**Electric lift-plus-cruise VTOL survey drone, 3.5 m span**

**Who needs it and why**
- Survey companies that map quarries, corridors and farmland from sites with no runway.
- They fly and repair their own aircraft, so a damaged or worn unit must come out without cutting the airframe.

**What it must do**
- Take off and land vertically, and cruise on its wing.
- Map for 120 minutes with the camera, with a fifth of the energy left at landing.
- Carry a 10 kg payload instead of the camera for 40 minutes, with the same reserve.
- Map at no more than 25 m/s, to keep the pictures sharp.
- Have lift in hover of at least 1.5 times its weight, for gusts.

**Limits**
- Take-off mass: 35 kg at most, in every fit.
- Taken down for a van: no piece longer than 1.8 m or wider than 0.5 m.
- Two people set it up in 20 minutes with hand tools.
- Dry weather, dust, air from −10 to 45 °C, and hours standing in the sun.

**Safety**
- The ground crew can cut all propulsion from at least 0.5 m outside the turning rotors.
- Steering and radio stay alive when propulsion is cut.

**Must fit**
- The customers' 24 MP camera: 396 g, body 100 × 62 × 45 mm, lens 60 mm across and 48 mm long, four M3 threads on 70 × 40 mm, looking down.

**Volume and maker**
- 120 aircraft a year.
- Made by a small workshop for light aircraft structures. It does not lay composite laminates, and buys any carbon as finished stock.

**Design reasoning**

**What 35 kg asks of rotors and wing**

At the mass limit the aircraft weighs 343 N. Four 24 inch propellers sweep 1.17 m², so hover needs 343^1.5 / √(2 × 1.225 × 1.17) = 3750 W ideally, and about 6250 W from the packs at 60% overall. On one 22.2 V pack voltage that is 280 A; two packs in series make it 141 A, so I choose 44.4 V.

Each lift motor gives 157 N at 6500 rpm, 628 N in all. That takes about 2900 W at the shaft, or 4.3 N m, against 3.5 rated and 5.5 peak: good for gusts, not for minutes. Hover takes 2.3 N m. The motors drive directly, on a 12 mm shaft in two ball bearings.

The wing has about 1.0 m². With a lift coefficient of 1.3 it stalls near 19.5 m/s at 31 kg, which leaves room to map at 24 m/s. A bigger wing would slow the stall, but the span is fixed and more chord means more skin, which I can't afford in mass.

**Where the energy sits**

At 31.3 kg, with a glide ratio of 14 and 62% drive efficiency, cruise takes 307 / 14 × 24 / 0.62 + 25 = about 870 W. Two 33 Ah packs hold 1465 Wh. Less the reserve and two minutes of hover, they last about 95 minutes even at the lighter aircraft's 670 W, which fails. Four packs hold 2930 Wh and last about 150.

All four in the nose would pull the centre of gravity forward by 5.1 × 433 / 31.3 = 71 mm. So two stand on edge in the nose, where they balance the tail's drive, and two hang across the cabin ahead of the camera and behind it. The cabin pair hangs under a bent 1.5 mm aluminium hat section on the four M4 hard points. It comes off with the camera when a heavy payload takes those points.

**A wing that a single rotor tries to twist**

The rotors sit on two booms under the wing. The worst twist is one rotor at full thrust: 157 N × 582 mm = 91 N m about the main joiner. Ribs under 1 mm polycarbonate would be easy for this shop, but polycarbonate is some thirty times softer in shear than aluminium. The 0.4 mm aluminium skins twist by about 0.4°; the plastic ones would twist by nearly 5°. So the wing is a sandwich: pressed 5052 skins bonded to routed foam cores, with a spruce nose spar. The lightly loaded tail keeps plastic skins on ply ribs.

For transport I could split the wing outside the booms, but that leaves a centre piece 1.2 m wide. I split it at the root. Two carbon joiners, 75 mm apart, take the twist as 91.4 / 0.075 = 1220 N each. At 2.5 g the root carries an estimated 195 N m, the lift less the wing's and boom's own weight, and the main joiner, ground to 29.85 mm over a 27 mm bore, takes about nine tenths of that by its stiffness: 178,000 / 863 = 206 MPa. Two thumb screws lock each wing.

Over 400 mm of wing the aluminium grows 0.37 mm in 40 K and the carbon hardly at all. The spars are therefore bonded only in the 7075 root rib, and slide in the boom rib.

A boom is a 25 × 22 mm carbon tube. The front rotor acts 543 mm ahead of the front boom bolt, so the tube sees 157 × 543 / 614 = 139 MPa. The pins that place its fittings cross it from side to side, where bending leaves it unstressed. The boom's formed shell is fixed at the middle former only, and each pod has 2 mm of room to move as the plastic warms. Two legs and the ventral fin are the three feet.

**Steering and pushing**

All six control sections are cut from one ABS extrusion. An aileron at 30 m/s needs about 0.3 N m at the hinge. The servo gives 1.0 N m rated and 2.1 peak through equal 20 mm arms, so the rod pulls 105 N at neutral and up to about 120 N at the ends of travel. The pusher gives 118 N at rest against roughly 22 N of cruise drag. Its phenolic firewall keeps motor heat from the printed cowl.

**Making 120 a year without laminates**

Fuselage, boom and tail skins are vacuum-formed polycarbonate; each half must release from its plug, and the nose tip is a separate printed piece because sheet will not draw into it. Bulkheads, decks and trays are 3 mm birch ply, laser-cut and bonded together; tabs place the spar webs in the centre deck. Resin prints make the double-curved pieces: fairings, winglets, tail neck and cone. The last two are printed apart to fit the printer. Metal is milled where load is concentrated: boom ribs, wing root ribs, lugs, lock tongues, leg sockets and motor mounts. Motors, controllers, servos, packs, carbon tubes and connectors are bought.

**Current, and how to stop it**

Both pack pairs feed one solid-state switch, then a board with a 100 A fuse and a socket for each of the five controllers. A full cabin pair plugged in beside a drained nose pair stands about 12 V above it, and through an assumed 20 mΩ would force 12 / 0.02 = 600 A into it. So a second solid-state switch sits under the centre deck, in the link between the two cabin packs, where the voltage across it is the difference between the pairs. It closes only below 0.5 V, which drives about 25 A, and only while the board is live, so it opens with the main switch and a later change of packs is safe too. At full throttle it carries half of 422 A, or all of it for seconds if the nose pair drops out; it is rated for 300 A, and 600 A at peak. It reports to the autopilot whether it has closed; in the camera's fit the autopilot must still be set not to arm the motors before that. A latching button under each winglet opens the main switch, the one ahead of the board. The regulators for steering and radio are fed from ahead of it, so they stay alive. Each lift controller has its own pair of leads through the root and boom plugs. The pusher's pair is twisted, to keep its field from the compass. One nose of each boom plug is square and the plug is turned round on the right side, so a boom on the wrong wing stops before a contact takes.

**Building and repairing**

The ply frame is bonded first, then the shells close round it, and the power electronics go in through the hatch, only the cabin packs' switch from below, the way they come out for repair. Wings are built on their lower skins, with the joiners in the spars as a gauge. In the field the order is joiners, wings, booms, tail, camera with the cabin's packs, cabin, nose packs, hatch, and propellers last. One stop button stays latched from before the first pack is plugged in until the propellers are on. Releasing it makes nothing live: the main switch closes only on the pilot's command, once both people are clear. Pod covers, servo covers, the cowl and the packs' sockets all unscrew, and so do the pitot and the control antennas, from nuts bonded behind them. The hinge wires are bonded, so a worn hinge is workshop work; a slim one isn't worth that.

**Check against the brief**

The model below doesn't yet have the changes I ask for. The removable hinges and fittings hold up its release, and so do the growth of the fuselage and tail panels and the dust; the weight to be lost and the lift in hot air hold up only the 10 kg fit.

- Span 3.5 m: met.
- Mass 35 kg: met with the camera, at about 31.3 kg by my estimate. My budget was 28.4 kg; metal and plastic skins cost the difference. With the 10 kg payload it is missed: 31.3 − 5.9 + 10 = 35.4 kg, and leads may add 0.4. Until the airframe is lighter, the payload must give up that much. The airframe must lose at least 35.4 + 0.4 − 35 = 0.8 kg, or more if the scales say so, first from the fuselage's 1.5 mm shells; how thin these may be has to be worked out.
- 120 minutes: about 150 calculated, to be tested. With a glide ratio of 10 and 55% drive efficiency it would be about 96, and the target would be missed.
- 40 minutes with 10 kg: about 55 on the nose's pair, to be tested. With the same harsher figures it would be about 35, and missed.
- Mapping at 25 m/s or less: met on paper at 24. At 35 kg the stall rises to about 20.8 m/s, so the rotors must help to about 23 m/s in transition.
- Lift 1.5 times weight: 1.8 at 35 kg with four packs, about 1.6 on the nose's pair as its voltage sags. Thinner air at 45 °C takes that to 1.6 × 288 / 318 = 1.45 at the same speed, and a nearly drained pair gives less still: missed in the 10 kg fit. It needs larger lift propellers or stronger drives, to be worked out and then confirmed on a bench.
- Piece size: met, with the propellers off. A wing is 1.59 m long; the tail, with its joiners standing out, is 0.45 m high.
- Set-up in 20 minutes: to be tested. Hex keys are needed besides the thumb screws.
- Stop outside the rotors: met, 0.78 m outboard of the discs. Steering and radio stay powered: met.
- Heat and dust: growth is allowed for in the wing's spars, the booms and the control surfaces; to be tested in the sun. It isn't in the fuselage, whose shells are bonded to the ply and over 1.25 m would grow about 3 mm more than it in 40 K. Nor is it in the tail panels, whose plastic skins are bonded to a spruce nose spar and over 0.4 m would grow about 1 mm more than it. The stress in shells, skins and glue has to be worked out, or the plastic must be let slide. Nothing in the model keeps dust out of the open cooling slots; which of them need filters, and how much air these let through, is also to be worked out.
- Camera: it fits, behind a 68 mm port. Its axis leans 4.8° aft of straight down while the wing's flat bottom is level, so it looks straight down only with the nose up by as much; to be tested in flight.
- Repair without cutting: met for motors, controllers, servos, boxed electronics, the packs' sockets, the pitot and the control antennas; missed for the hinges and for small bonded parts such as the static ports and the tail panels' plugs. Screws or nuts must hold them all instead of glue, and the hinge wires need a way out past the bonded tips; how a wire passes there, and what then keeps it in, has to be worked out.
- 120 a year: the processes suit it; cost is not worked out.

design.py (build123d, millimetres) builds the pieces and their assembly, and ends with product, the parts list, where each made piece names the folder of its shop programs. Its other words: bodies: what moves as one, the first standing still; joins: how the copies of a body hold; joints: a tree, each at 0 in the pose drawn; loops: pins that close a linkage; cables: drawn only; order: each copy with the way it comes from, and how far; show: about six seconds of the product at work; carries: the load of its use; yearly: how many are made in a year; spec: the ratings, loads, sizes and flows of such a product; drives: what moves each axis; tools: tool points with their payload; balances: it walks, flies, swims or balances. Part 1 of 4:

FILE: design.py
"""Lift-plus-cruise VTOL survey aircraft of 3.5 m span. x runs along the left wing, y aft from the nose, z up from the floor."""

import math
from bisect import bisect
from collections import namedtuple
from functools import cache
from itertools import accumulate

from build123d import *


SIDES = (1, -1)  # left, right
BOND = 0.15  # glue line
SEAM = 0.09  # each formed half stands this far off its parting
PLY = 3
PRINT_WALL = 1.6
CLEAR = {2.2: 2.5, 3: 3.4, 4: 4.5, 5: 5.5}  # clearance holes, to ISO 273 for the metric screws
PIN, PIN_HOLE = (3, 30), 3.1  # bonded dowel pins, ISO 2338

# Fuselage. Stations run along its widest line, which rises toward the tail: station, half width, height above, depth below.
NOSE_Z, HULL_RISE, HULL_WALL, HULL_FULL = 204, 4.8, 1.5, 2.3
HULL_ROWS = [(0, 0, 0, 0), (15, 45, 36, 29), (50, 83, 68, 51), (120, 121, 103, 74), (250, 154, 135, 96), (400, 170, 145, 113),
             (550, 174, 140, 130), (750, 169, 122, 146), (950, 147, 99, 137), (1150, 113, 80, 106), (1262, 95, 69, 86)]
TAIL_JOINT = HULL_ROWS[-1][0]
NOSE_CUT, NOSE_FACE, CAP_SPIGOT = 6, 0.4, 12  # the tip is a separate cap, as a sheet will not draw into it
CABIN_FROM, CABIN_TO, CABIN_GAP = 468, 762, 0.4
NOSE_BULKHEAD, PACK_BULKHEAD, AFT_FORMER, SLEEVE_FORMER = 83, 306, 1000, 1123
FRONT_BULKHEAD, REAR_BULKHEAD = CABIN_FROM - 2, CABIN_TO + 2
WEB_X, RAIL = 112, 13
STRIP_T, HULL_STRIP, BOOM_STRIP, STRIP_FROM = 0.8, 20, 12, 24  # joining strips inside the shells' seams: thickness, widths, first station
CABIN_KEY, CABIN_KEY_X = (24, 9), 60  # tongues on the cabin's frames, which enter the deck
HATCH_H, HATCH_RISE, HATCH_END, HATCH_GAP = 44, 5.4, 462, 0.6
HATCH_SCREWS = [(0, 55), (58, 436), (-58, 436)]
STRAP_AT, STRAP_PITCH, STRAP_X = 592, 26, 174.5
GNSS_Y, GNSS_Z, PLINTH_D = 847, 392, 58
ANTENNA_AT = (1110, -25)
PITOT_OUT, PITOT_D = 20, 6
STATIC_AT, STATIC_D, STATIC_TEE, STATIC_TEE_AT = (1075, 20), 5, (14, 14, 6), 1030  # a port on each flank, where the pressure is that of still air

# Equipment, by station along the fuselage
# Two packs stand on edge as far forward as the nose allows, and the electrics lie behind them under the hatch, to balance the tail's drive.
TRAY_H, PACK, PACK_X, PACK_STRAPS, WEBBING = -43.5, (65, 205, 92), 34.5, (45, 160), (20, 1.5)
TRAY_TOP, DECK_TOP, SHELF_H = TRAY_H + PLY / 2, BOND + PLY, 14
PACK_PAD = (130, 15, 20)  # gives way to packs up to 213 long
INLET_X, INLET_H, AIR_INLET = 105, 34, 125
BOARD, BOARD_CORNER, BOARD_AT, BOARD_HOLES, SPACER = (136, 88, 2.6), 4, 393, (126, 56), 8  # a straight driver passes the hatch's bar to the rear screws
PACK_STUDS, PACK_STUD_HOLE = [(-35, -30), (26, -25)], 8.4  # M8: return, supply
BRANCHES, BRANCH_PITCH, FEED_ROW, FEED_PIN_HOLE = range(-2, 3), 24, 30, 4.3  # a fuse and a shrouded socket for each controller: the pusher's, two of the right wing, two of the left
FEED_SOCKET, FEED_PLUG, GUARD_SPACER, GUARD_T, GUARD_SLOT = 16, 13.5, 30, 2, 8  # heights; the guard lies just over the plugs, and keeps them in
RETURN_PLUG, SENSE_PLUG = (61, -18), (48, -38)
AUTOPILOT, AUTOPILOT_AT, DAMPERS, DAMPER_H, DAMPER_NECK = (45, 95, 32), 660, (62, 84), 10, 6
REGULATOR, REGULATOR_AT = (28, 55, 14), (90, 385)
RADIO, RADIO_AT = (44, 66, 16), (127, 405)
AIRSPEED, AIRSPEED_AT = (24, 30, 12), (90, 170)
MAIN_SWITCH, MAIN_SWITCH_AT, SWITCH_INLET, INLET_THREAD = (34, 70, 22), (0, 327), (5, -27), 8
TAP_BLOCK, TAP_TAB = (18, 22, 14), (12, 2)  # the regulators' fuses, and the tab that is bolted on the switch's inlet
PAIR_LANE, PAIR_HOLE = (-99, 11), 15  # the pusher's leads pass the frames here, clear of autopilot and compass
PATCHES = [(0, 60, SHELF_H), (0, 1070, 0)]
TEE_NUTS, TEE_LONG = {3: (12, 4), 4: (15, 5.5)}, 2.8  # flange and barrel by thread; length of the barrel
HARD_POINTS, PAYLOAD_AT, PAYLOAD_SPACER = (252, 120), 620, 40  # four M4 in the centre deck, beside the spar webs: the camera's bearer or any other payload hangs on them
EAR = 5  # a box's screws stand this far beyond its ends
CAMERA, LENS, CAMERA_HOLES, CAMERA_DAMPERS = (100, 62, 45), (60, 48), (70, 40), (130, 90)
# Two more packs hang across the cabin, ahead of the camera and behind it, about the centre of gravity. Their hanger is on the hard points, so they come off with the camera for a heavy payload.
CABIN_PACK_Y, PACK_PLAY, CABIN_INLET_X, BEARER_RIM = 98.5, 2, -142, 9  # from the camera; room at a pack's ends and beside the bearer; their sockets, in the deck's right side
HANGER_T, HANGER_BEND, HANGER_HIGH, HANGER_WALL, HANGER_WINDOW, STRAP_NOTCH = 1.5, 2, 38, (18, 10), 188, 2  # a wall's depth at its ends, and its straight above the flange
BUSH, BUSH_FLANGE, BUSH_PLAY = (6, 4.3, 4.3), (10, 1), 0.5  # bonded in the bearer, under the screws' heads; they stand out of it, and place the hanger
PACK_MAT = (60, 190, PLY - HANGER_T)  # keeps a pack from the metal, and from slipping

# Panels. The trailing edge is y = 0; sections are (share of the chord, share of it in height), and run straight from the last pair to the edge.
Panel = namedtuple("Panel", "chord taper upper lower root tip control sections travel servo_side skin end_play")
EDGE = 1.2
INCIDENCE, WEDGE = 2.4, 6.2  # the wing's flat bottom lies level; half the angle of the trailing edges
WING_Y, WING_Z, HALF_SPAN = 878, 313, 1750
WING = Panel(405, 0.13,
             ((0.008, 0.016), (0.03, 0.033), (0.08, 0.055), (0.15, 0.074), (0.25, 0.087), (0.35, 0.09), (0.45, 0.086), (0.55, 0.076), (0.68, 0.32 * math.tan(math.radians(2 * WEDGE - INCIDENCE)))),
             ((0.008, 0.013), (0.03, 0.023), (0.08, 0.031), (0.15, 0.034), (0.25, 0.75 * math.tan(math.radians(INCIDENCE)))),
             176, 1640, 876, 2, 20, 1, 0.4, 2.5)  # section and aileron
TAIL_FOIL = ((0.008, 0.013), (0.03, 0.023), (0.1, 0.038), (0.2, 0.047), (0.3, 0.05), (0.4, 0.05), (0.55, 0.044), (0.72, 0.28 * math.tan(math.radians(WEDGE))))
TAIL_Y, TAIL_Z, DIHEDRAL = 1688, 318, 34.5
TAIL = Panel(284, 0.245, TAIL_FOIL, TAIL_FOIL, 92, 490, 122, 1, 25, -1, 1, 1)
JOINT_GAP, ROOT_RIB, TIP_SPIGOT = 0.2, 4, 12
WINGLET = [(1660, 0, 3, -189, 0), (1684, 5, 20, -182, 1), (1707, 17, 38, -169, 3), (1726, 37, 54, -146, 6), (1737, 60, 63, -114, 9), (1744, 80, 66, -76, 12), (HALF_SPAN - 2, 91, 66, -38, 13)]  # x, z, cant, leading and trailing edge
TAIL_TIP = [(510, 0, 0, -156, 0), (530, 0, 0, -138, 0), (545, 0, 0, -108, 0), (555, 0, 0, -58, -2)]

# Inside the panels
# The wing is a stressed-skin sandwich. At 2.5 g and 35 kg its skins carry 50 MPa at most, and wrinkle on their core at 130; the tubes take the moment over between boom rib and root, with 210 MPa in the main joiner.
# One rotor's full thrust puts 12 MPa of shear in the skins and twists the wing by 0.4 degrees. The root rib hands its 91 N m to the joiners, with 1220 N on each; without help from the lock tongues that is 210 MPa at most in 7075, which yields at 500.
# The spars are bonded in the root rib only. They slide in the boom rib and lie free in the cores, so the skins can grow by their 0.36 for 40 K.
Tube = namedtuple("Tube", "d bore y z")
MAIN, REAR, TAIL_SPAR = Tube(32, 30, -228, 9), Tube(18, 16, -153, 6), Tube(12, 10, -150, 0)
MAIN_REACH, REAR_REACH, TAIL_SPAR_END, TAIL_JOINER = 593, 360, 384, (18, 210, 6)
MAIN_JOINER, REAR_JOINER, SLIDE = 27, 14, 0.15  # their bores; the joiners are ground so much under their sleeves
SPAR_PLAY = 1  # the spars end so far inside the boom rib
STOP_T = 8  # soft plugs in the spars keep the joiners from wandering; each gives 4, so that the roots close first whatever the tubes' lengths
TAIL_RIBS = (230, 380)
NOSE_SPAR, EDGE_STRIP = 12, 14  # both skins lap so far onto the spar in the nose and the strip in the trailing edge
DUCT, LEAD_WAY, STOP_WAY, LEAD_BENDS, SERVO_ROOM = (35, 32), (10, 17), 8, (675, 770), 16  # ways in the cores, wide and deep: for the boom's leads, the servo's and the stop button's
LEAD_PIT = (74, 24)  # where the last two come down from the boom rib
STOP_AT, STOP_THREAD, STOP_PAD = (1680, -120), (16, 1), (25, -4, 0.6)  # a stop button under each winglet, 780 outside the rotors' discs; its pad's diameter and faces
WIRE_WAY, TAIL_WIRE_WAY = (-187, 11), (-174, 0)
ROOT_HOLE = (WIRE_WAY[0], WIRE_WAY[1] - 3, 43)  # in the shell, for the socket's back; a lip on the root fairing closes what shows of it under the wing
SPAR_BOX = (-296, -108)  # a root fairing is solid from lock to lock
WING_LOCKS, TAIL_LOCK, LOCK_IN = [(-283, 14), (-128, 9)], (-204, 0), 12
WING_LOCK_SCREWS, LOCK_COLLAR = (25, 16), 5
TONGUE, TONGUE_PLAY = (12, 6, 18), 0.25  # wide, thick, standing out of its rib; play a side in its slot
HINGE, HINGE_D, LIP, SHROUD, SECTION, PLATE, LINK, PIN_Y = 50, 3, 54.5, 62, 340, 2, 5, 26
SERVO, SERVO_Y, SERVO_SHAFT, SERVO_TABS, SERVO_TOP, SERVO_TAB, ARM, PUSHROD = (32.5, 35.5, 15), -105, 9, 43, 4.5, 10.5, 20, 46
COVER, COVER_SCREWS, FRAME_T, PILOT_HOLE, ARM_X, BALL_W = (50, 56, 1.4), (25, 46), 5, 1.7, 16, 5
WHIP_AT = (412, -110)

# Connectors, by length, width and pitch of the outer contacts
PANEL_PLUG, PACK_PLUG, PLUG_DEEP, PLUG_NOSE = (14, 8, 6), (42, 20, 18), 12, 6
PACK_EAR, PACK_SIDE = (29, 9, 2), (17, 9)  # a pack socket's ears: screws from its middle, width, thickness; the M3 threads in its side: from its middle, and behind its face

# Connectors of the drives
# Each controller has a pair of 6 mm contacts in a shroud of its own. At a joint two pairs stand side by side, with the signal contacts and two M3 screws between them.
CONTACT, POLE_PITCH, PAIR_PITCH, ENGAGED = 6, 12, 28, 12
POWER_NOSE, SHROUD_W, SIGNAL_NOSE, NOSE_PLAY = 9.6, 13, (12, 6, 6), 0.3
JOINT_FACE, JOINT_CORNER, JOINT_SCREWS, JOINT_PLAY, SIGNAL_HOLE = (42, 26), 4, 18, 0.6, 8.5
PLUG_FLANGE, SOCKET_FLANGE, SOCKET_DEEP, UNDER_HEAD, INSERT_HOLE = 6, 8, 20, 4, 6
BOOM_SOCKET_CORNER, BOOM_SOCKET_GRIP, SIDE_ENTRIES, SIDE_ENTRY_H = 5.5, 6, (-14.5, -7.5, 7.5, 14.5), 16  # a boom's socket takes its leads from the inboard side

# Booms, from their middle: station, half width, height above and depth below the tube's axis, fullness of the top.
BOOM_X, BOOM_Y, BOOM_Z, BOOM_CANT, BOOM_WALL, BOOM_DRAFT, ROTOR_Y = 590, 625, 287, 5, 1.2, 3, 557
POD_ROWS = [(54, 7, 9, 8, 2.6), (48, 25, 16, 14, 3), (35, 41, 19, 18, 3.6), (18, 51, 20, 20, 4), (0, 54, 20, 21, 4), (-22, 51, 20, 21, 4), (-52, 38, 20, 20, 3.5), (-90, 26, 20, 19, 2.8)]
BOOM_ROWS = [*[(-ROTOR_Y - y, *r) for y, *r in POD_ROWS], (-400, 23, 21, 18, 2.4), (-280, 24, 27, 18, 2.4), (-170, 26, 33, 20, 2.4), (-110, 29, 35, 21, 2.6), (-70, 31, 27, 21, 3), (-35, 31, 23, 21, 3.4),
             (60, 31, 23, 20, 3.4), (170, 29, 23, 19, 3.2), (280, 24, 20, 18, 2.6), (380, 22, 18, 18, 2.4), *[(ROTOR_Y + y, *r) for y, *r in POD_ROWS[::-1]]]
BOOM_BOLTS, BOOM_BOLT = [(611, 348.5, 52), (789, 330, 34)], 20  # y, height of the seat and top of the post; length
LEG_Y, LEG_FOOT, LEG_GAP = -78, 3, 0.6
LEG_ROWS = [(-8, -170, -30, 24), (-40, -158, -36, 22), (-150, -125, -37, 17), (-265, -92, -37, 12), (-279, -87, -40, 11), (-284.6, -78, -47, 10.5)]  # z, leading edge, trailing edge, thickness
FIN_ROWS = [(300, 1425, 1664, 26), (255, 1450, 1668, 22), (130, 1522, 1684, 17), (22, 1588, 1696, 13), (9, 1599, 1695, 12), (LEG_FOOT, 1614, 1688, 11)]  # foot
# Inside the booms
BOOM_TUBE, RING_D, RING_BORE, LEAD_IN, LUG_W, POST_W, POST_THREAD, SOCKET_END = (25, 22), 31, 25.1, 0.5, 16, 14, (14, 17), 58
BOOM_RIB_W, BOOM_RIB_END, RELIEF, BOLT_SEAT, PLUG_Y, CRADLE_TOP = JOINT_FACE[1], 200, 4, 11, 66, 16
PLUG_TOP, ROOF_THREAD, ROOF_WAYS = CRADLE_TOP + PLUG_DEEP, (8, 10.5), (14, 54, 5)  # in the rib over the socket: depth of thread and drill; pitch, height and diameter of two holes for leads
# The shell is fixed to the tube at the middle former only. The other two slide, and for 40 K each pod moves by 1.6 round its motor and cover.
FORMERS, FORMER_PLAY, POD_PLAY, MOTOR_OPENING = (-330, -45, 390), 0.3, 2, 78
BOOM_RIB_WINDOWS = [(-40, 43, 22, 16, 7), (132, 40, 34, 18, 7)]  # y, z, long, high, corner
MOUNT_D, MOUNT_TOP, MOUNT_T, MOUNT_WALL, MOUNT_SPIGOT, MOUNT_BORE, COUNTERSINK = 58, 18.5, 6, (38, 44), (21.7, 32), 16, 9
MOUNT_BOLT, MOUNT_BOLT_HOLE = MOUNT_WALL[1] + 18, 4.1  # M4, through tube and spigot
POD_COVER, POD_SPACER = (60, 44, 2), 22
STRUT, LEG_STRUT, LEG_SCREW, FIN_STRUT_Y, FIN_STRUT, FIN_SADDLE = (10, 8), (-255, -33), (9.5, -27), 1612, (70, 345), 2

# Tail cone: y, half width, top, bottom, widest line, lean of the section, fullness.
THRUST_Z, COWL_END = 328, 1795
NECK_END, SPIGOT = 1395, 14  # neck and cone are printed apart to fit the printer
CONE_ROWS = [(1350, 81, 379, 247, 317, 3.6, 2.3), (1450, 69, 378, 264, 322, 2.2, 2.25), (1560, 58, 377, 277, 326, 0.8, 2.2), (TAIL_Y, 48, 374, 284, THRUST_Z, 0, 2.1), (COWL_END, 40, THRUST_Z + 40, THRUST_Z - 40, THRUST_Z, 0, 2)]
TAIL_LOCK_X, TAIL_LOCK_H, TAIL_KNOB_X = 78, 17, 91
TAIL_PLUG_H, RECEIVER_AT = 22, (-48, -30)
CONE_JOINER_H, CONE_JOINER, NECK_WEB = -30, (SLEEVE_FORMER - 3, NECK_END - 10), NECK_END - 16  # a tube across the tail joint takes its bending and shear
PUSHER_ESC_AT, PUSHER_ESC_SUNK = 1332, 13  # the controller lies in a pocket under the neck, its fins in the open air
FIREWALL_Y, FIREWALL_T, FIREWALL_PCD, COWL_BORE, COWL_SPIGOT, VENT_R, VENT_D, GROMMET_D = 1771, 4, 60, 72, 84, 27, 9, 8

# Drives
Motor = namedtuple("Motor", "d high base poles")
LIFT, PUSHER = Motor(92, 31, 56, 36), Motor(63, 64, 44, 12)
MOTOR_PCD, PROP_PCD, PILOT, SHAFT, WASHER = 35, 22, 10, 12, (32, 2.5)  # four M4 on each circle
ESC, ESC_HOLES = (56, 34, 16), 48
ESC_SUPPLY, SUPPLY_H, ESC_PHASES, PHASE_H = (-22, -16.5, -11), 4.5, (-6, 0, 6), 6.5  # plus, signal and minus leave one long side, the phases the other
LIFT_HUB, PUSHER_HUB, PUSHER_ANGLE = 8, 16, 17
LIFT_BLADE = [(10, 24, 0, 7), (40, 30, 13, 6), (75, 50, 24, 6), (115, 54, 19, 5), (180, 44, 12, 4), (250, 30, 9, 2.6), (292, 18, 8, 1.6), (305, 7, 7, 1)]  # radius, chord, pitch angle, thickness; the sections' camber is left off
PUSHER_BLADE = [(10, 24, 0, 14), (40, 26, 24, 12), (80, 34, 30, 8), (130, 37, 21, 6), (200, 30, 14, 4), (255, 19, 11, 2.6), (279, 8, 10, 1.4)]

HULL = Pos(0, 0, NOSE_Z) * Rot(HULL_RISE, 0, 0)
HATCH = Pos(0, 0, HATCH_H) * Rot(HATCH_RISE, 0, 0)  # within the hull
WING_AT = Pos(0, WING_Y, WING_Z) * Rot(-INCIDENCE, 0, 0)
WING_IN_HULL = HULL.inverse() * WING_AT
CORE_IN_WING = Rot(INCIDENCE, 0, 0) * Pos(0, 0, WING.skin + BOND - EDGE * math.cos(math.radians(INCIDENCE)))  # level, on the flat bottom of the cores
TAIL_AT = {s: Pos(0, TAIL_Y, TAIL_Z) * Rot(0, -s * DIHEDRAL, 0) for s in SIDES}
BOOM_UPRIGHT = {s: Pos(s * BOOM_X, BOOM_Y, BOOM_Z) for s in SIDES}
BOOM_AT = {s: BOOM_UPRIGHT[s] * Rot(0, s * BOOM_CANT, 0) for s in SIDES}
FAIRING_BED = Rot(45, 0, 0)  # a root fairing lies across the printer's bed


# ---------------------------------------------------------------- Lines and lofts

def at(place, *point):
    return (place * Pos(*point)).position


def way(place, *direction):
    return at(place, *direction) - place.position


def rod(d, a, b):
    a, b = Vector(a), Vector(b)
    return Solid.make_cylinder(d / 2, (b - a).length, Plane(a, z_dir=b - a))


def block(x=(-900, 900), y=(-900, 2000), z=(-900, 900)):
    (x0, x1), (y0, y1), (z0, z1) = sorted(x), sorted(y), sorted(z)
    return Solid.make_box(x1 - x0, y1 - y0, z1 - z0, Plane((x0, y0, z0)))


def about(middle, size):
    return middle - size / 2, middle + size / 2


def grid(size):
    return [(i * size[0] / 2, j * size[1] / 2) for i in SIDES for j in SIDES]


def bolt_circle(d):
    return grid((d / math.sqrt(2),) * 2)


def handed(shape, side):
    return shape if side > 0 else shape.mirror(Plane.YZ)


def faired(knots, rows, t):
    """The row at t, on curves that pass through the given rows and never overshoot them."""
    rates = [[(v - u) / (q - p) for u, v in zip(a, b)] for a, b, p, q in zip(rows, rows[1:], knots, knots[1:])]
    slopes = [rates[0], *([2 * p * q / (p + q) if p * q > 0 else 0 for p, q in zip(a, b)] for a, b in zip(rates, rates[1:])), rates[-1]]
    k = min(max(bisect(knots, t) - 1, 0), len(knots) - 2)
    h = knots[k + 1] - knots[k]
    t = (t - knots[k]) / h
    return [(1 + 2 * t) * (1 - t) ** 2 * a + t * (1 - t) ** 2 * h * p + t * t * (3 - 2 * t) * b + t * t * (t - 1) * h * q for a, b, p, q in zip(rows[k], rows[k + 1], slopes[k], slopes[k + 1])]


def arch(y, half, high, full, foot=0.0, draft=0):
    """Half a section across y, from one side over the crown to the other; full is 2 for an ellipse and more for a squarer one."""
    turns = [k * math.pi / 200 for k in range(201)]
    rise, lean = [abs(math.sin(t)) ** (2 / full) if 0 < k < 200 else 0 for k, t in enumerate(turns)], abs(high) * math.tan(math.radians(draft))
    fine = [Vector((half - lean * r) * math.copysign(abs(math.cos(t)) ** (2 / full), math.cos(t)), y, foot + (high - foot) * r) for t, r in zip(turns, rise)]
    run = [0, *accumulate((b - a).length for a, b in zip(fine, fine[1:]))]
    spots = [(bisect(run, s := run[-1] * k / 12) - 1, s) for k in range(1, 12)]
    points = [fine[0], *(fine[i] + (fine[i + 1] - fine[i]) * ((s - run[i]) / (run[i + 1] - run[i])) for i, s in spots), fine[-1]]
    return Edge.make_spline(points, [Vector(-lean, 0, way * high).normalized() * (run[-1] / 12) for way in SIDES], parameters=list(range(13)), scale=False)


def ring(y, half, top, bottom, full, full_below=None):
    return Wire([arch(y, half, top, full), arch(y, half, -bottom, full_below or full)])


def closed(*edges):
    """A wire of these edges, each joined to the next by a straight line; every second one is run backward."""
    ends = [(e @ 0, e @ 1)[::-1 if k % 2 else 1] for k, e in enumerate(edges)]
    return Wire([part for e, (_, a), (b, _) in zip(edges, ends, ends[1:] + ends[:1]) for part in (e, Edge.make_line(a, b))])


def hull_row(s, inset=0.0):
    """Half width, height and depth at a station, so far inside the skin."""
    row = lambda s: faired([math.sqrt(r[0]) for r in HULL_ROWS], [r[1:] for r in HULL_ROWS], math.sqrt(s))
    return [v - inset * math.hypot(1, (b - a) / 0.2) for v, a, b in zip(row(s), row(s - 0.1), row(s + 0.1))]


def hull_stations(count=26):
    a, b = math.sqrt(NOSE_CUT), math.sqrt(TAIL_JOINT)
    return [(a + (b - a) * k / (count - 1)) ** 2 for k in range(count)]


def hull_arch(s, face, inset, foot=SEAM):
    half, top, bottom = hull_row(s, inset)
    return arch(s, half, top if face > 0 else -bottom, HULL_FULL, face * foot)


@cache
def hull(inset=0.0):
    return Solid.make_loft([ring(s, *hull_row(s, inset), HULL_FULL) for s in hull_stations()])


@cache
def hull_skin(face):
    return Solid.make_loft([closed(hull_arch(s, face, 0), hull_arch(s, face, HULL_WALL)) for s in hull_stations()])


def hull_room():
    return hull(HULL_WALL + BOND)


def cone_ring(y, inset):
    half, top, bottom = hull_row(TAIL_JOINT)
    _, y0, mid = at(HULL, 0, TAIL_JOINT, 0)
    rows = [(y0, half, mid + top, mid - bottom, mid, HULL_RISE, HULL_FULL), *CONE_ROWS]
    half, top, bottom, mid, lean, full = faired([r[0] for r in rows], [r[1:] for r in rows], y0 + y * (COWL_END - y0))
    return ring(0, half - inset, top - mid - inset, mid - bottom - inset, full).moved(Pos(0, y0 + y * (COWL_END - y0), mid) * Rot(lean, 0, 0))


@cache
def cone(inset=0.0):
    return Solid.make_loft([cone_ring(k / 9, inset) for k in range(10)])


@cache
def boom_rows(inset=0.0, count=56):
    """Sections of the boom so far inside its skin, closer together where its outline turns."""
    rows = BOOM_ROWS
    knots = [0, *accumulate(math.hypot((b[0] - a[0]) * (1 if abs(a[0] + b[0]) > 2 * ROTOR_Y - 200 else 0.6), 1.5 * (b[1] - a[1]), 3 * (b[2] - a[2])) for a, b in zip(rows, rows[1:]))]
    out = []
    for k in range(count):
        t = knots[-1] * k / (count - 1)
        here, a, b = (faired(knots, rows, t + d) for d in (0, -0.5, 0.5))
        along = b[0] - a[0]
        spread = b[1] - a[1]
        shift = spread / math.hypot(along, spread) if 0 < k < count - 1 else math.copysign(1, spread)
        steep = [(q - p) / along for p, q in zip(a[2:4], b[2:4])]
        out.append((here[0] + inset * shift, here[1] - inset * along / math.hypot(along, spread), *(v - inset * (math.hypot(1, m) - m * shift) for v, m in zip(here[2:4], steep)), here[4]))
    return out


def boom_arch(row, face, foot=SEAM):
    y, half, top, bottom, full = row
    return arch(y, half, *((top, full) if face > 0 else (-bottom, min(full, 2.6))), face * foot, BOOM_DRAFT)


@cache
def boom_half(face, inset=0.0, foot=SEAM):
    return Solid.make_loft([closed(boom_arch(row, face, foot)) for row in boom_rows(inset)])


def chord_at(panel, x):
    return panel.chord - panel.taper * abs(x)


def foil(panel, x, face, inset=0.0, end=0.0, foot=0.0, chord=None):
    """The upper or lower line of a section at x, from the nose to `end` short of the trailing edge: a curve and a straight."""
    shares, c = ((0, 0), *(panel.upper if face > 0 else panel.lower)), chord or chord_at(panel, x)
    run = [0, *accumulate(math.dist(a, b) for a, b in zip(shares, shares[1:]))]
    slope = shares[-1][1] / (1 - shares[-1][0])
    ways = [Vector(0, 0, face * c), Vector(0, 1, -face * slope).normalized() * c]
    points = [Vector(x, c * (u - 1), face * (c * v + EDGE * min(1, math.sqrt(u / 0.08)))) for u, v in shares]
    outer = Edge.make_spline(points, ways, parameters=run, scale=False)
    inward = [Vector(face, 0, 0).cross(outer.tangent_at(p)) * -inset for p in points]
    points = [p + n for p, n in zip(points, inward)]
    points[0] = Vector(x, points[0].Y, face * foot)
    last = Vector(x, -end, face * (EDGE + end * slope - inset * math.hypot(1, slope)))
    return [Edge.make_spline(points, ways, parameters=run, scale=False), Edge.make_line(points[-1], last)]


def foil_wire(panel, x, inset=0.0, chord=None):
    end = 11 * inset
    upper, lower = (foil(panel, x, face, inset, end, chord=chord) for face in SIDES)
    return Wire([*upper, Edge.make_line(upper[1] @ 1, lower[1] @ 1), *lower[::-1]])


def foil_solid(panel, x0, x1, inset=0.0):
    return Solid.make_loft([foil_wire(panel, x, inset) for x in (x0, x1)], ruled=True)


def foil_height(panel, x, y, face):
    line = Wire(foil(panel, x, face))
    return min((line @ (k / 400) for k in range(401)), key=lambda p: abs(p.Y - y)).Z


def blade_wire(z, front, rear, thick, inset=0.0):
    """A streamlined section of a leg or the fin, level at z."""
    front, rear, half = front + 2.5 * inset, rear - 4 * inset, thick / 2 - inset
    shares = [(1, 0.1), (0.85, 0.52), (0.62, 0.92), (0.38, 1), (0.14, 0.76), (0.03, 0.38)]
    points = [Vector(half * v, front + (rear - front) * u, z) for u, v in shares]
    points += [Vector(0, front, z), *(Vector(-p.X, p.Y, z) for p in points[::-1])]
    return closed(Edge.make_spline(points, parameters=[0, 1.5, 3.8, 6.2, 8.6, 9.9, 10.6, 11.3, 12.6, 15, 17.4, 19.7, 21.2]))


def blade_solid(rows, inset=0.0):
    knots = [0, *accumulate(math.hypot(b[0] - a[0], 2 * (b[1] - a[1])) ** 0.6 for a, b in zip(rows, rows[1:]))]
    return Solid.make_loft([blade_wire(*faired(knots, rows, knots[-1] * k / 13), inset) for k in range(14)])


def seat(solid, start, way):
    """Where a line from outside first meets the solid, with z pointing out of it."""
    point, normal = min(solid.find_intersection_points(Axis(start, way)), key=lambda hit: (hit[0] - Vector(start)).length)
    return Plane(point, z_dir=normal * -math.copysign(1, normal.dot(Vector(way)))).location


def sunk(place, d, z0, z1):
    return rod(d, at(place, 0, 0, z0), at(place, 0, 0, z1))


def cut_through(solid, plane):
    """The solid's section in that plane, laid in the plane's own coordinates."""
    return plane.to_local_coords(solid.intersect(Face.make_rect(4000, 4000, plane)).faces()[0])


def window(x, y, w, h, r=None):
    """A round-cornered opening about (x, y); without r its ends are round."""
    with BuildSketch(mode=Mode.PRIVATE) as opening:
        with Locations((x, y)):
            if r:
                RectangleRounded(w, h, r)
            elif w == h:
                Circle(w / 2)
            else:
                SlotOverall(max(w, h), min(w, h), rotation=90 * (h > w))
    return opening.sketch.face()


def hole(x, y, d):
    return window(x, y, d, d)


def plate(outline, openings=(), thick=PLY, plane=Plane.XY, keep=None):
    """A flat piece about its middle plane: the outline, as far as it lies within `keep`, less the openings."""
    with BuildPart() as part:
        with BuildSketch(plane):
            add(outline)
            if keep:
                add(keep, mode=Mode.INTERSECT)
            for opening in openings:
                add(opening, mode=Mode.SUBTRACT)
        extrude(amount=thick / 2, both=True)
    return part.part


def span(u, v):
    (u0, u1), (v0, v1) = sorted(u), sorted(v)
    return Face(Wire.make_polygon([(u0, v0), (u1, v0), (u1, v1), (u0, v1)]))


def trimmed(shell, openings=(), drilled=()):
    """A formed shell with its routed openings and its drilled holes, each (seat, diameter)."""
    with BuildPart() as part:
        add(shell)
        for opening in openings:
            extrude(opening, 200, both=True, mode=Mode.SUBTRACT, clean=False)
        for place, d in drilled:
            add(sunk(place, d, -d / 2 - 4, d / 2 + 4), mode=Mode.SUBTRACT, clean=False)
    return part.part


def strip_walls(rows):
    """A joining strip's thickness across the fuselage or boom, at each row."""
    return [STRIP_T * math.hypot(1, (b[1] - a[1]) / (b[0] - a[0])) for a, b in zip(rows[:1] + rows, rows[1:] + rows[-1:])]


def seam_strip(rows, wide):
    """A joining strip that lies across a seam; rows: y, and the half width of its outside on the seam and at its edges."""
    sections = [closed(*[Edge.make_three_point_arc((edge - t, y, -wide / 2), (middle - t, y, 0), (edge - t, y, wide / 2)) for t in (0, thick)]) for (y, middle, edge), thick in zip(rows, strip_walls(rows))]
    with BuildPart() as part:
        add(Solid.make_loft(sections))
    return part.part


def width_at(z, half, high, full):
    """Half the width of a boom's arch at that height."""
    return (half - z * math.tan(math.radians(BOOM_DRAFT))) * (1 - (z / high) ** full) ** (1 / full)


def pair_outline(x, wide):
    """Round both contacts of a pair."""
    return window(x, 0, wide, wide + POLE_PITCH)


def pairs():
    return about(0, PAIR_PITCH)


def joint_screws():
    return [(0, y) for y in about(0, JOINT_SCREWS)]


def joint_openings():
    """In the wall behind a joint's plug or socket, for its shrouds and its signal leads."""
    return [*[pair_outline(x, SHROUD_W + JOINT_PLAY) for x in pairs()], hole(0, 0, SIGNAL_HOLE)]


def raised(outline, z0, z1):
    return Solid.extrude(outline.moved(Pos(0, 0, z0)), (0, 0, z1 - z0))


def joint_seat(place, face, way):
    """What is cut behind a flange that bears at that depth: the openings, and holes for two bonded inserts."""
    cuts = [*[raised(opening, 0, way * 2 * SOCKET_DEEP) for opening in joint_openings()], *[raised(hole(x, y, 4 + BOND), 0, face + way * INSERT_HOLE) for x, y in joint_screws()]]
    return [cut.moved(place) for cut in cuts]


def socket_seat(place):
    """The recess takes the flanges of both socket and plug."""
    recess = raised(window(0, 0, *[size + JOINT_PLAY for size in JOINT_FACE], JOINT_CORNER), -PLUG_FLANGE - 1, SOCKET_FLANGE)
    return [recess.moved(place), *joint_seat(place, SOCKET_FLANGE, 1)]


def root_socket_at(side):
    """In the wing, on the face where socket and plug meet."""
    return Plane((side * (WING.root - PLUG_FLANGE), *WIRE_WAY), x_dir=(0, -side, 0), z_dir=(-side, 0, 0)).location


NECK_FACE = TAIL_JOINT + 0.05
TAIL_SOCKET_AT = Pos(0, NECK_FACE - PLUG_FLANGE - JOINT_GAP, TAIL_PLUG_H) * Rot(90, 0, 0)  # in the hull
MATED = Pos(0, 0, -JOINT_GAP)  # a plug, from its socket


# ---------------------------------------------------------------- Fuselage shells

ACROSS = Plane.XZ  # frames: x across, y up


@cache
def hatch_seats():
    return [seat(hull(), (x, s, 300), (0, 0, -1)) for x, s in HATCH_SCREWS]


@cache
def flank_seats(s, h):
    return [seat(hull(), (side * 300, s, h), (-side, 0, 0)) for side in SIDES]


def side_holes(y, z, d):
    """A hole through each side of the fuselage, square to its middle plane."""
    return [(Plane(seat(hull(), (side * 300, y, z), (-side, 0, 0)).position, z_dir=(side, 0, 0)).location, d) for side in SIDES]


def in_hull(y, z):
    """Station and height of a line along the wing."""
    return tuple(at(WING_IN_HULL, 0, y, z))[1:]


def upper_shell_holes():
    gnss = HULL.inverse() * Pos(0, GNSS_Y, GNSS_Z - 6)
    return [*side_holes(*in_hull(MAIN.y, MAIN.z), MAIN.d + 1), *side_holes(*in_hull(REAR.y, REAR.z), REAR.d + 1), *side_holes(*in_hull(*ROOT_HOLE[:2]), ROOT_HOLE[2]),
            *side_holes(STRAP_AT, STRAP_PITCH / 2, 10), *side_holes(TAIL_JOINT - LOCK_IN, TAIL_LOCK_H, 9), (gnss, 10), *[(place, STATIC_D + 0.2) for place in flank_seats(*STATIC_AT)]]


def hatch_room(gap=0.0):
    return block(y=(-100, HATCH_END - gap), z=(gap, 300)).moved(HATCH)


def make_upper_shell():
    with BuildPart() as part:
        add(hull_skin(1))
        add(hatch_room(), mode=Mode.SUBTRACT)
    return trimmed(part.part, drilled=upper_shell_holes())


def hatch_holes():
    return [(HATCH.inverse() * place, CLEAR[4]) for place in hatch_seats()]


def make_hatch():
    with BuildPart() as part:
        add(hull_skin(1))
        add(hatch_room(HATCH_GAP), mode=Mode.INTERSECT)
    return trimmed(part.part.moved(HATCH.inverse()), drilled=hatch_holes())


def belly(s0, s1):
    return hull_skin(-1).intersect(block(y=(s0, s1))).solids()[0]


def nose_belly_openings():
    return [window(x, AIR_INLET, 8, 50) for x in (-16, 0, 16)]  # cooling air inlet under the chin


def make_nose_belly():
    return trimmed(belly(0, CABIN_FROM - CABIN_GAP), nose_belly_openings())


def cabin_openings():
    return [hole(0, PAYLOAD_AT, LENS[0] + 8)]  # camera port


def cabin_holes():
    return side_holes(STRAP_AT, -STRAP_PITCH / 2, 10)


def make_cabin_shell():
    return trimmed(belly(CABIN_FROM + CABIN_GAP, CABIN_TO - CABIN_GAP), cabin_openings(), cabin_holes())


def rear_belly_holes():
    return [(place, 6.5) for place in flank_seats(*ANTENNA_AT)]  # SMA bulkhead


def make_rear_belly():
    return trimmed(belly(CABIN_TO + CABIN_GAP, TAIL_JOINT + 1), drilled=rear_belly_holes())


def hull_strip_rows(s0, s1):
    stations = [(math.sqrt(s0) + (math.sqrt(s1) - math.sqrt(s0)) * k / 19) ** 2 for k in range(20)]
    widths = [[seat(hull_room(), (300, s, h), (-1, 0, 0)).position.X for h in (SEAM, *about(0, HULL_STRIP))] for s in stations]
    return [(s, middle, min(edges)) for s, (middle, *edges) in zip(stations, widths)]


NOSE_STRIP, REAR_STRIP = (STRIP_FROM, FRONT_BULKHEAD - PLY), (REAR_BULKHEAD + PLY, TAIL_JOINT - 26)


def make_hull_strip(stations):
    return seam_strip(hull_strip_rows(*stations), HULL_STRIP)


def make_nose_cap():
    joint, land = NOSE_CUT - BOND, 0.5
    with BuildPart() as part:
        add(Solid.make_loft([ring(s, *hull_row(s), HULL_FULL) for s in (NOSE_FACE, 1.2, 2.4, 4, joint - land)]))
        extrude(Face(ring(joint - land, *hull_row(joint - land), HULL_FULL)), land, dir=(0, 1, 0))
        extrude(Face(ring(joint, *hull_row(NOSE_CUT, HULL_WALL + 2 * BOND), HULL_FULL)), CAP_SPIGOT, dir=(0, 1, 0))
        add(rod(PITOT_D + BOND, (0, -1, 0), (0, 30, 0)), mode=Mode.SUBTRACT)
    return part.part


def make_plinth():
    with BuildPart() as part:
        with BuildSketch(Plane.XY.offset(-14)):
            Circle(PLINTH_D / 2 + 3)
        with BuildSketch():
            Circle(PLINTH_D / 2 - 3)
        loft()
        Hole(5)
        add(hull(-BOND).moved(Pos(0, -GNSS_Y, -GNSS_Z) * HULL), mode=Mode.SUBTRACT)
    return part.part


def lock_seat(panel, y):
    """Height at which a lock screw's head bears in a root fairing."""
    return round(foil_height(panel, panel.root - LOCK_IN, y, 1) - 2)


def tongue_slot(mouth):
    """The slot for a lock tongue, with a flared mouth; it runs from there along -x."""
    wide, thick = (size + 2 * TONGUE_PLAY for size in TONGUE[:2])
    steps = ((1, 1), (0, 1), (-2, 0), (-TONGUE[2] - 1, 0))
    return Solid.make_loft([Wire.make_rect(wide + 2 * flare, thick + 2 * flare, Plane.YZ.offset(x)) for x, flare in steps], ruled=True).moved(mouth)


def root_stub(panel, x0, locks, tubes, wall=PRINT_WALL):
    """A panel's root on the fuselage side: its outside, its hollow, and what is cut for tubes, lock tongues and screws."""
    face, screw = panel.root, panel.root - LOCK_IN
    with BuildPart() as hollow:
        add(foil_solid(panel, x0 - 1, face - 2 * wall, wall))
        for y, z in locks:
            add(block((x0 - 2, face), about(y, TONGUE[0] + 5), (z - TONGUE[1] / 2 - 2.5, 60)), mode=Mode.SUBTRACT)
        for tube, d in tubes:
            add(rod(d + 4, (x0 - 2, tube.y, tube.z), (face, tube.y, tube.z)), mode=Mode.SUBTRACT)
    cuts = [rod(d + BOND, (x0 - 2, tube.y, tube.z), (face + 1, tube.y, tube.z)) for tube, d in tubes]
    for y, z in locks:
        cuts += [tongue_slot(Pos(face, y, z)), rod(CLEAR[4], (screw, y, z - 9), (screw, y, 60)), rod(8.4, (screw, y, lock_seat(panel, y)), (screw, y, 60))]
    return foil_solid(panel, x0, face), hollow.part, cuts


@cache
def root_fairing():
    outside, hollow, cuts = root_stub(WING, 80, WING_LOCKS, [(MAIN, MAIN.d), (REAR, REAR.d)], 2.4)
    (y, z, d), fuselage = ROOT_HOLE, lambda inset: hull(inset).moved(WING_IN_HULL.inverse())
    lip = rod(d - 2 * BOND, (80, y, z), (WING.root, y, z)) & block(z=(-50, WIRE_WAY[1] - JOINT_FACE[1] / 2 - 0.5))
    with BuildPart() as part:
        add([outside, lip & fuselage(0)])
        add(hollow - block(y=SPAR_BOX), mode=Mode.SUBTRACT)
        add(cuts, mode=Mode.SUBTRACT)
        add([fuselage(-BOND) - lip, fuselage(HULL_WALL)], mode=Mode.SUBTRACT)
        add(raised(window(0, 0, PAIR_PITCH - SHROUD_W + 3, JOINT_FACE[1] + 2, 2), SOCKET_FLANGE, SOCKET_FLANGE + INSERT_HOLE + 2).moved(root_socket_at(1)))  # a post for the inserts, through the shell
        add(socket_seat(root_socket_at(1)), mode=Mode.SUBTRACT)
    return part.part


def make_root_fairing(side):
    with BuildPart() as part:
        add(handed(root_fairing(), side).moved(FAIRING_BED))
    return part.part


# ---------------------------------------------------------------- Fuselage frames

def frame_outline(s, gap=BOND):
    """The room across the fuselage for a frame about that station."""
    rows = zip(*(hull_row(s + d, HULL_WALL + gap) for d in about(0, PLY)))
    return ACROSS.to_local_coords(Face(ring(0, *map(min, rows), HULL_FULL)))


def strip_notches(s):
    """Room for the joining strips in a frame's edge."""
    inner = min(hull_row(s + d, HULL_WALL + STRIP_T + 2 * BOND)[0] for d in about(0, PLY)) - 1
    return [span((side * inner, side * 200), about(0, HULL_STRIP + 1)) for side in SIDES]


@cache
def deck_outline(h, on_strips=False):
    return cut_through(hull(HULL_WALL + STRIP_T + 2 * BOND) if on_strips else hull_room(), Plane.XY.offset(h))


def between(s0, s1):
    """The stretch between two frames."""
    return span((-200, 200), (s0 + PLY / 2, s1 - PLY / 2))


def ears(x, y, size):
    return [(x, y + end * (size[1] / 2 + EAR)) for end in SIDES]


def screw_holes(places, size=3):
    return [hole(x, y, CLEAR[size]) for x, y in places]


def nut_holes(places, size=3):
    return [hole(x, y, TEE_NUTS[size][1] + 0.2) for x, y in places]


def switch_ears():
    return [(x, MAIN_SWITCH_AT[1] + y) for y, x in ears(0, 0, MAIN_SWITCH)]


def nose_bulkhead_blank():
    top = HATCH_H + NOSE_BULKHEAD * math.tan(math.radians(HATCH_RISE)) - PLY - 1
    openings = [window(0, 29, 60, 24, 8), hole(76, -14, 8), hole(-78, 20, 8), *strip_notches(NOSE_BULKHEAD)]
    return plate(frame_outline(NOSE_BULKHEAD + PLY, -BOND), openings, plane=ACROSS, keep=span((-200, 200), (-200, top)))


def make_nose_bulkhead():
    """Its edge is bevelled to the flare of the nose, for an even glue line."""
    with BuildPart() as part:
        add(nose_bulkhead_blank())
        add(Solid.make_loft([ring(y, *hull_row(NOSE_BULKHEAD + y, HULL_WALL + BOND), HULL_FULL) for y in about(0, PLY + 1)]), mode=Mode.INTERSECT)
    return part.part


def make_pack_bulkhead():
    """The packs' rear stop; its two uprights carry their sockets."""
    rail = hull_row(PACK_BULKHEAD - PLY / 2, HULL_WALL + STRIP_T + 2 * BOND)[0] - RAIL - 2 * BOND
    notches = [span((s * rail, s * 200), about(0, PLY + 2 * BOND)) for s in SIDES]
    openings = [window(0, 20, 2 * PACK_X + PACK[0] + 10, 80, 8), window(0, -70, 150, 32), *[window(s * 112, -20, 52, 22) for s in SIDES]]
    screws = screw_holes([(s * INLET_X + x, INLET_H - PACK_SIDE[1]) for s in SIDES for x in about(0, 2 * PACK_SIDE[0])])
    return plate(frame_outline(PACK_BULKHEAD), openings + notches + screws + strip_notches(PACK_BULKHEAD), plane=ACROSS, keep=span((-200, 200), (-200, INLET_H - 1)))


def make_front_bulkhead():
    return plate(frame_outline(FRONT_BULKHEAD), [window(0, 94, 170, 52, 24), window(0, 32, 202, 44, 10), *[window(s * 140, 30, 26, 40) for s in SIDES]], plane=ACROSS)


def make_rear_bulkhead():
    return plate(frame_outline(REAR_BULKHEAD), [window(0, 54, 190, 80, 30), window(0, -66, 220, 96, 44), *[window(s * 137, 30, 24, 36) for s in SIDES], hole(*PAIR_LANE, PAIR_HOLE)], plane=ACROSS)


def make_aft_former():
    return plate(frame_outline(AFT_FORMER), [window(0, 40, 170, 62, 30), window(0, -58, 180, 92, 44), hole(*PAIR_LANE, PAIR_HOLE), *strip_notches(AFT_FORMER)], plane=ACROSS)


def make_sleeve_former():
    """Holds the front end of the tail's sleeve, under the aft deck."""
    openings = [hole(0, CONE_JOINER_H, MAIN.d + BOND), *[hole(s * 58, -54, 46) for s in SIDES], *strip_notches(SLEEVE_FORMER)]
    return plate(cut_through(hull_room(), ACROSS.offset(-SLEEVE_FORMER - PLY / 2)), openings, plane=ACROSS, keep=span((-200, 200), (-200, -PLY / 2)))


def make_nose_shelf():
    return plate(deck_outline(SHELF_H + PLY / 2), keep=between(38, NOSE_BULKHEAD))


def make_nose_rail():
    outline = deck_outline(PLY / 2, True)
    return plate(outline, [outline.moved(Pos(-RAIL, 0))], keep=span((0, 200), (NOSE_BULKHEAD + PLY / 2, FRONT_BULKHEAD - PLY / 2)))


PACK_FROM = NOSE_BULKHEAD + PLY / 2


def make_battery_tray():
    slots = [window(x, PACK_FROM + y, w, WEBBING[0] + 4, 1.5) for y in PACK_STRAPS for x, w in ((0, 2 * PACK_X - PACK[0] + 1), *[(s * (PACK_X + PACK[0] / 2 + 1.5), 4) for s in SIDES])]
    vents = [window(s * PACK_X, PACK_FROM + PACK[1] / 2, 20, 70) for s in SIDES]
    return plate(deck_outline(TRAY_H - PLY / 2), slots + vents + nut_holes(ears(*AIRSPEED_AT, AIRSPEED)), keep=between(NOSE_BULKHEAD, PACK_BULKHEAD))


def make_equipment_tray():
    """Cooling air rises through it under the power board and behind it."""
    fixings = [(x, BOARD_AT + y) for x, y in grid(BOARD_HOLES)] + [p for s in SIDES for p in ears(s * REGULATOR_AT[0], REGULATOR_AT[1], REGULATOR)] + ears(*RADIO_AT, RADIO) + switch_ears()
    windows = [window(0, BOARD_AT, 100, 52, 12), window(0, 448, 90, 18)]
    return plate(deck_outline(TRAY_H - PLY / 2), nut_holes(fixings) + windows, keep=between(PACK_BULKHEAD, FRONT_BULKHEAD))


WEB_TABS, TAB = (510, 720), 30
CABIN_FRAMES = (CABIN_FROM + 3, CABIN_TO - 3)
HARD_PLACES = [(x, PAYLOAD_AT + y) for x, y in grid(HARD_POINTS)]
CABIN_PACKS = about(PAYLOAD_AT, 2 * CABIN_PACK_Y)
CABIN_INLET_H = BOND - PACK_EAR[2]  # the ears of their sockets lie under the deck
SOCKET_EARS = [(CABIN_INLET_X, y + end * PACK_EAR[0]) for y in CABIN_PACKS for end in SIDES]
LINK_POLES = 28  # between the terminals of the link switch, which lie under a window of the deck

def make_centre_deck():
    dampers = [hole(x, AUTOPILOT_AT + y, DAMPER_NECK) for x, y in grid(DAMPERS)]
    mortises = [span(about(s * WEB_X, PLY + BOND), about(y, TAB + BOND)) for s in SIDES for y in WEB_TABS]
    windows = [window(0, 537, 180, 100, 20), window(0, 735, 150, 30), *[window(s * 76, 655, 48, 100, 14) for s in SIDES], *[window(x, y, 26, 56) for x, y in ((142, 506), (142, PAYLOAD_AT), (-142, PAYLOAD_AT))]]
    sockets = [span(about(CABIN_INLET_X, PACK_PLUG[1] + 2 * BOND), about(y, PACK_PLUG[0] + 2 * BOND)) for y in CABIN_PACKS]
    keyways = [span(about(s * CABIN_KEY_X, CABIN_KEY[0] + 4 * BOND), (y + end * (PLY / 2 + 2 * BOND), y - end * 10)) for s in SIDES for y, end in zip(CABIN_FRAMES, SIDES)]
    return plate(deck_outline(DECK_TOP), dampers + mortises + windows + sockets + keyways + nut_holes(HARD_PLACES, 4) + nut_holes(ears(CABIN_INLET_X, PAYLOAD_AT, MAIN_SWITCH) + SOCKET_EARS), keep=between(FRONT_BULKHEAD, REAR_BULKHEAD))


def make_spar_web():
    with BuildSketch() as keep:
        add(span((FRONT_BULKHEAD + PLY / 2, REAR_BULKHEAD - PLY / 2), (DECK_TOP, 200)))
        for y in WEB_TABS:
            add(span(about(y, TAB), (BOND, DECK_TOP)))
    openings = [hole(*in_hull(t.y, t.z), t.d + BOND) for t in (MAIN, REAR)] + [window(*in_hull(*WIRE_WAY), 36, 26, 9), window(550, 58, 130, 72, 24), window(690, 24, 100, 20)]
    return plate(cut_through(hull_room(), Plane.YZ.offset(WEB_X + PLY / 2)), openings, plane=Plane.YZ, keep=keep.sketch)


def make_rear_deck():
    windows = [window(s * 82, y, 90, 90, 20) for s in SIDES for y in (828, 936)] + [window(0, y, 44, 90, 12) for y in (828, 936)]
    return plate(deck_outline(PLY / 2, True), windows, keep=between(REAR_BULKHEAD, AFT_FORMER))


TAIL_FRAME_FROM = TAIL_JOINT - 24


def make_aft_deck():
    windows = [window(s * 68, 1065, 70, 96, 20) for s in SIDES] + [window(0, 1178, 160, 90, 26)]
    return plate(deck_outline(PLY / 2, True), windows, keep=between(AFT_FORMER, TAIL_FRAME_FROM + PLY / 2))


def make_hatch_rim():
    outline = cut_through(hull(HULL_WALL + BOND / 3), Plane(HATCH))  # its top edge meets the leaning shell, and glue fills the wedge below
    with BuildSketch() as opening:
        add(outline.moved(Pos(RAIL, 0)))
        add(outline.moved(Pos(-RAIL, 0)), mode=Mode.INTERSECT)
        add(span((-200, 200), (80, 600)), mode=Mode.INTERSECT)
    return plate(outline, [opening.sketch], keep=span((-200, 200), (0, HATCH_END + 4)))


def make_hatch_frame():
    """Its front band lies ahead of the packs."""
    outline = cut_through(hull_room(), Plane(HATCH).offset(PLY))
    with BuildSketch() as opening:
        add(outline.moved(Pos(RAIL, 0)))
        add(outline.moved(Pos(-RAIL, 0)), mode=Mode.INTERSECT)
        add(span((-200, 200), (NOSE_BULKHEAD, 600)), mode=Mode.INTERSECT)
        add(span((-200, 200), about(380, RAIL)), mode=Mode.SUBTRACT)
    return plate(outline, opening.sketch.faces(), keep=span((-200, 200), (NOSE_BULKHEAD - 9, HATCH_END - 4)))


INSERT_IN = HULL_WALL + BOND + 0.4  # an insert's face lies this far under the hatch's outside


def insert_hole(place):
    return [sunk(place, 5, -INSERT_IN - 7, 0), sunk(place, 7, -INSERT_IN, 0)]


def make_hatch_bar():
    back = FRONT_BULKHEAD - PLY / 2
    with BuildPart() as part:
        add(block((-90, 90), (back - 38, back), (90, 200)))
        add(hull_room().moved(Pos(0, 0, -6)), mode=Mode.SUBTRACT)
        for place in hatch_seats()[1:]:
            add(sunk(place, 11, -INSERT_IN - 8.5, 0))
        add(hull_room(), mode=Mode.INTERSECT)
        for place in hatch_seats()[1:]:
            add(insert_hole(place), mode=Mode.SUBTRACT)
    return part.part


def make_hatch_toe():
    with BuildPart() as part:
        add(block((-10, 10), (42, 72), (0, 60)))
        add(hull_room().moved(HATCH.inverse()), mode=Mode.INTERSECT)
        add(insert_hole(HATCH.inverse() * hatch_seats()[0]), mode=Mode.SUBTRACT)
    return part.part


def tail_wall_openings(y):
    """Air holes and a finger hole for the control receiver, alike on both sides of the tail joint."""
    return [rod(d, (x, y[0], h), (x, y[1], h)) for x, h, d in ((44, 24, 30), (-44, 24, 30), (52, -30, 30))]


def tail_tongue_at(side, s):
    return Pos(side * TAIL_LOCK_X, s, TAIL_LOCK_H) * Rot(0, 90, 0) * Rot(0, 0, 90)


def round_joiner(d, s0, s1):
    return rod(d, (0, s0, CONE_JOINER_H), (0, s1, CONE_JOINER_H))


def make_tail_frame():
    back, screw = TAIL_JOINT - BOND, TAIL_JOINT - LOCK_IN
    with BuildPart() as hollow:
        add(hull(HULL_WALL + BOND + 2))
        add(block(y=(TAIL_FRAME_FROM - 1, back - 3)), mode=Mode.INTERSECT)
        for side in SIDES:
            add(block((side * (TAIL_LOCK_X - 6), side * 120), z=(-PLY, TAIL_LOCK_H + 9)), mode=Mode.SUBTRACT)
        add([round_joiner(MAIN.d + 6, back - 14, back), block(about(0, 3), (back - 14, back), (-200, CONE_JOINER_H))], mode=Mode.SUBTRACT)
        add(raised(window(0, 0, JOINT_FACE[0] + 5, JOINT_FACE[1] + 5, JOINT_CORNER + 2), -PLUG_FLANGE, SOCKET_FLANGE + INSERT_HOLE + 2).moved(TAIL_SOCKET_AT), mode=Mode.SUBTRACT)
    with BuildPart() as part:
        add(hull_room())
        add(block(y=(TAIL_FRAME_FROM, back)), mode=Mode.INTERSECT)
        add(hollow.part, mode=Mode.SUBTRACT)
        add([*tail_wall_openings((back - 4, back + 1)), round_joiner(MAIN.d + BOND, TAIL_FRAME_FROM, back + 1)], mode=Mode.SUBTRACT)
        add(socket_seat(TAIL_SOCKET_AT), mode=Mode.SUBTRACT)
        for side in SIDES:
            add(tongue_slot(tail_tongue_at(side, back)), mode=Mode.SUBTRACT)
            add(rod(CLEAR[4], (side * 70, screw, TAIL_LOCK_H), (side * 110, screw, TAIL_LOCK_H)), mode=Mode.SUBTRACT)
            add(rod(9, (side * TAIL_KNOB_X, screw, TAIL_LOCK_H), (side * 110, screw, TAIL_LOCK_H)), mode=Mode.SUBTRACT)
    return part.part


def make_strap_block():
    """Bonded inside the shell; its boss stands out through it, for the cabin strap."""
    with BuildPart() as part:
        with BuildSketch(ACROSS):
            Polygon((-11, -8), (-2.7, -8), (-3.6, 8), (-11, 8), align=None)
        extrude(amount=14, both=True)
        add(rod(9, (-4, 0, 0), (0, 0, 0)))
        add(rod(5, (-7.5, 0, 0), (0, 0, 0)), mode=Mode.SUBTRACT)
    return part.part


def make_cabin_strap():
    return plate(window(0, 0, 12, STRAP_PITCH + 14), screw_holes([(0, s * STRAP_PITCH / 2) for s in SIDES], 4), 2, Plane.YZ)


def make_cabin_frame(s):
    """Its top edge lies under the deck, and its two tongues place the cabin there."""
    depth, half, high = hull_row(s)[2], CABIN_KEY[0] / 2, CABIN_KEY[1]
    with BuildSketch() as keep:
        add(span((-200, 200), (-200, 0)))
        with Locations(*[(side * CABIN_KEY_X, 0) for side in SIDES]):
            Polygon((-half, 0), (half, 0), (half, 4), (half - 3, high), (3 - half, high), (-half, 4), align=None)
    return plate(frame_outline(s), [window(0, -round(depth * 0.47), 230, round(depth * 0.62), 34)], plane=ACROSS, keep=keep.sketch)


BEARER = [size + 2 * BEARER_RIM for size in HARD_POINTS]
HANGER_X, HANGER_Y = PACK[1] / 2 + PACK_PLAY + HANGER_T, CABIN_PACK_Y + PACK[0] / 2 + STRAP_NOTCH  # outside of its walls; its ends


def make_camera_bearer():
    """It is waisted between its screws, for the cabin's packs and their straps."""
    openings = [window(0, 0, CAMERA[0] + 10, CAMERA[1] + 10, 6), *[hole(x, y, DAMPER_NECK) for x, y in grid(CAMERA_DAMPERS)], *[window(s * 100, 0, 44, 90, 16) for s in SIDES]]
    waist = [window(0, end * CABIN_PACK_Y, 2 * (HANGER_X + HANGER_BEND), PACK[0] + 2 * (WEBBING[1] + PACK_PLAY), 3) for end in SIDES]
    return plate(window(0, 0, *BEARER, BEARER_RIM), openings + waist + [hole(x, y, BUSH[0] + BOND) for x, y in grid(HARD_POINTS)])


def hanger_openings():
    """In its top: a window over the camera, and a notch each side of a pack for each strap."""
    inner = CABIN_PACK_Y - PACK[0] / 2 - STRAP_NOTCH
    notches = [window(x - PACK[1] / 2, end * y, WEBBING[0] + 2, 2 * STRAP_NOTCH, 1) for x in PACK_STRAPS for y in (inner, HANGER_Y) for end in SIDES]
    return [window(0, 0, HANGER_WINDOW, 2 * inner, 12), *notches]


def make_pack_hanger():
    """A hat section that stands on the camera's bearer. The packs are strapped up against its top; its walls carry them to the screws, and stop them endwise."""
    inside, outside, (deep, straight) = HANGER_X - HANGER_T, HANGER_BEND + HANGER_T, HANGER_WALL
    with BuildPart() as part:
        with BuildSketch(ACROSS):
            with BuildLine():
                FilletPolyline((0, HANGER_HIGH), (HANGER_X, HANGER_HIGH), (HANGER_X, HANGER_T), (BEARER[0] / 2, HANGER_T), radius=(outside, HANGER_BEND))
                Line((BEARER[0] / 2, HANGER_T), (BEARER[0] / 2, 0))
                FilletPolyline((BEARER[0] / 2, 0), (inside, 0), (inside, HANGER_HIGH - HANGER_T), (0, HANGER_HIGH - HANGER_T), radius=(outside, HANGER_BEND))
                Line((0, HANGER_HIGH - HANGER_T), (0, HANGER_HIGH))
            make_face()
            mirror(about=Plane.YZ)
        extrude(amount=HANGER_Y, both=True)
        with BuildSketch(ALONG):  # the walls taper to the flanges
            half = [(BEARER[1] / 2, 0), (BEARER[1] / 2, straight), (HANGER_Y, HANGER_HIGH - deep), (HANGER_Y, HANGER_HIGH)]
            Polygon(*half, *[(-y, z) for y, z in half[::-1]], align=None)
        extrude(amount=BEARER[0], both=True, mode=Mode.INTERSECT)
        fillet([edge for edge in part.edges().filter_by(Axis.Z) if math.isclose(abs(edge.center().X), BEARER[0] / 2)], BEARER_RIM)
        with BuildSketch():
            add([*hanger_openings(), *[hole(x, y, BUSH[0] + BUSH_PLAY) for x, y in grid(HARD_POINTS)]])
        extrude(amount=HANGER_HIGH, mode=Mode.SUBTRACT)
    return part.part


def damped_plate(dampers, openings):
    return plate(window(0, 0, dampers[0] + 18, dampers[1] + 18, 9), [*[hole(x, y, DAMPER_NECK) for x, y in grid(dampers)], *openings])


def make_camera_plate():
    return damped_plate(CAMERA_DAMPERS, [*screw_holes(grid(CAMERA_HOLES)), window(0, 0, 44, 30, 8)])


def make_autopilot_plate():
    return damped_plate(DAMPERS, [window(0, 0, 16, 50)])


def feed_poles(branch):
    """Supply and return of one controller."""
    return [(branch * BRANCH_PITCH, y) for y in about(FEED_ROW, POLE_PITCH)]
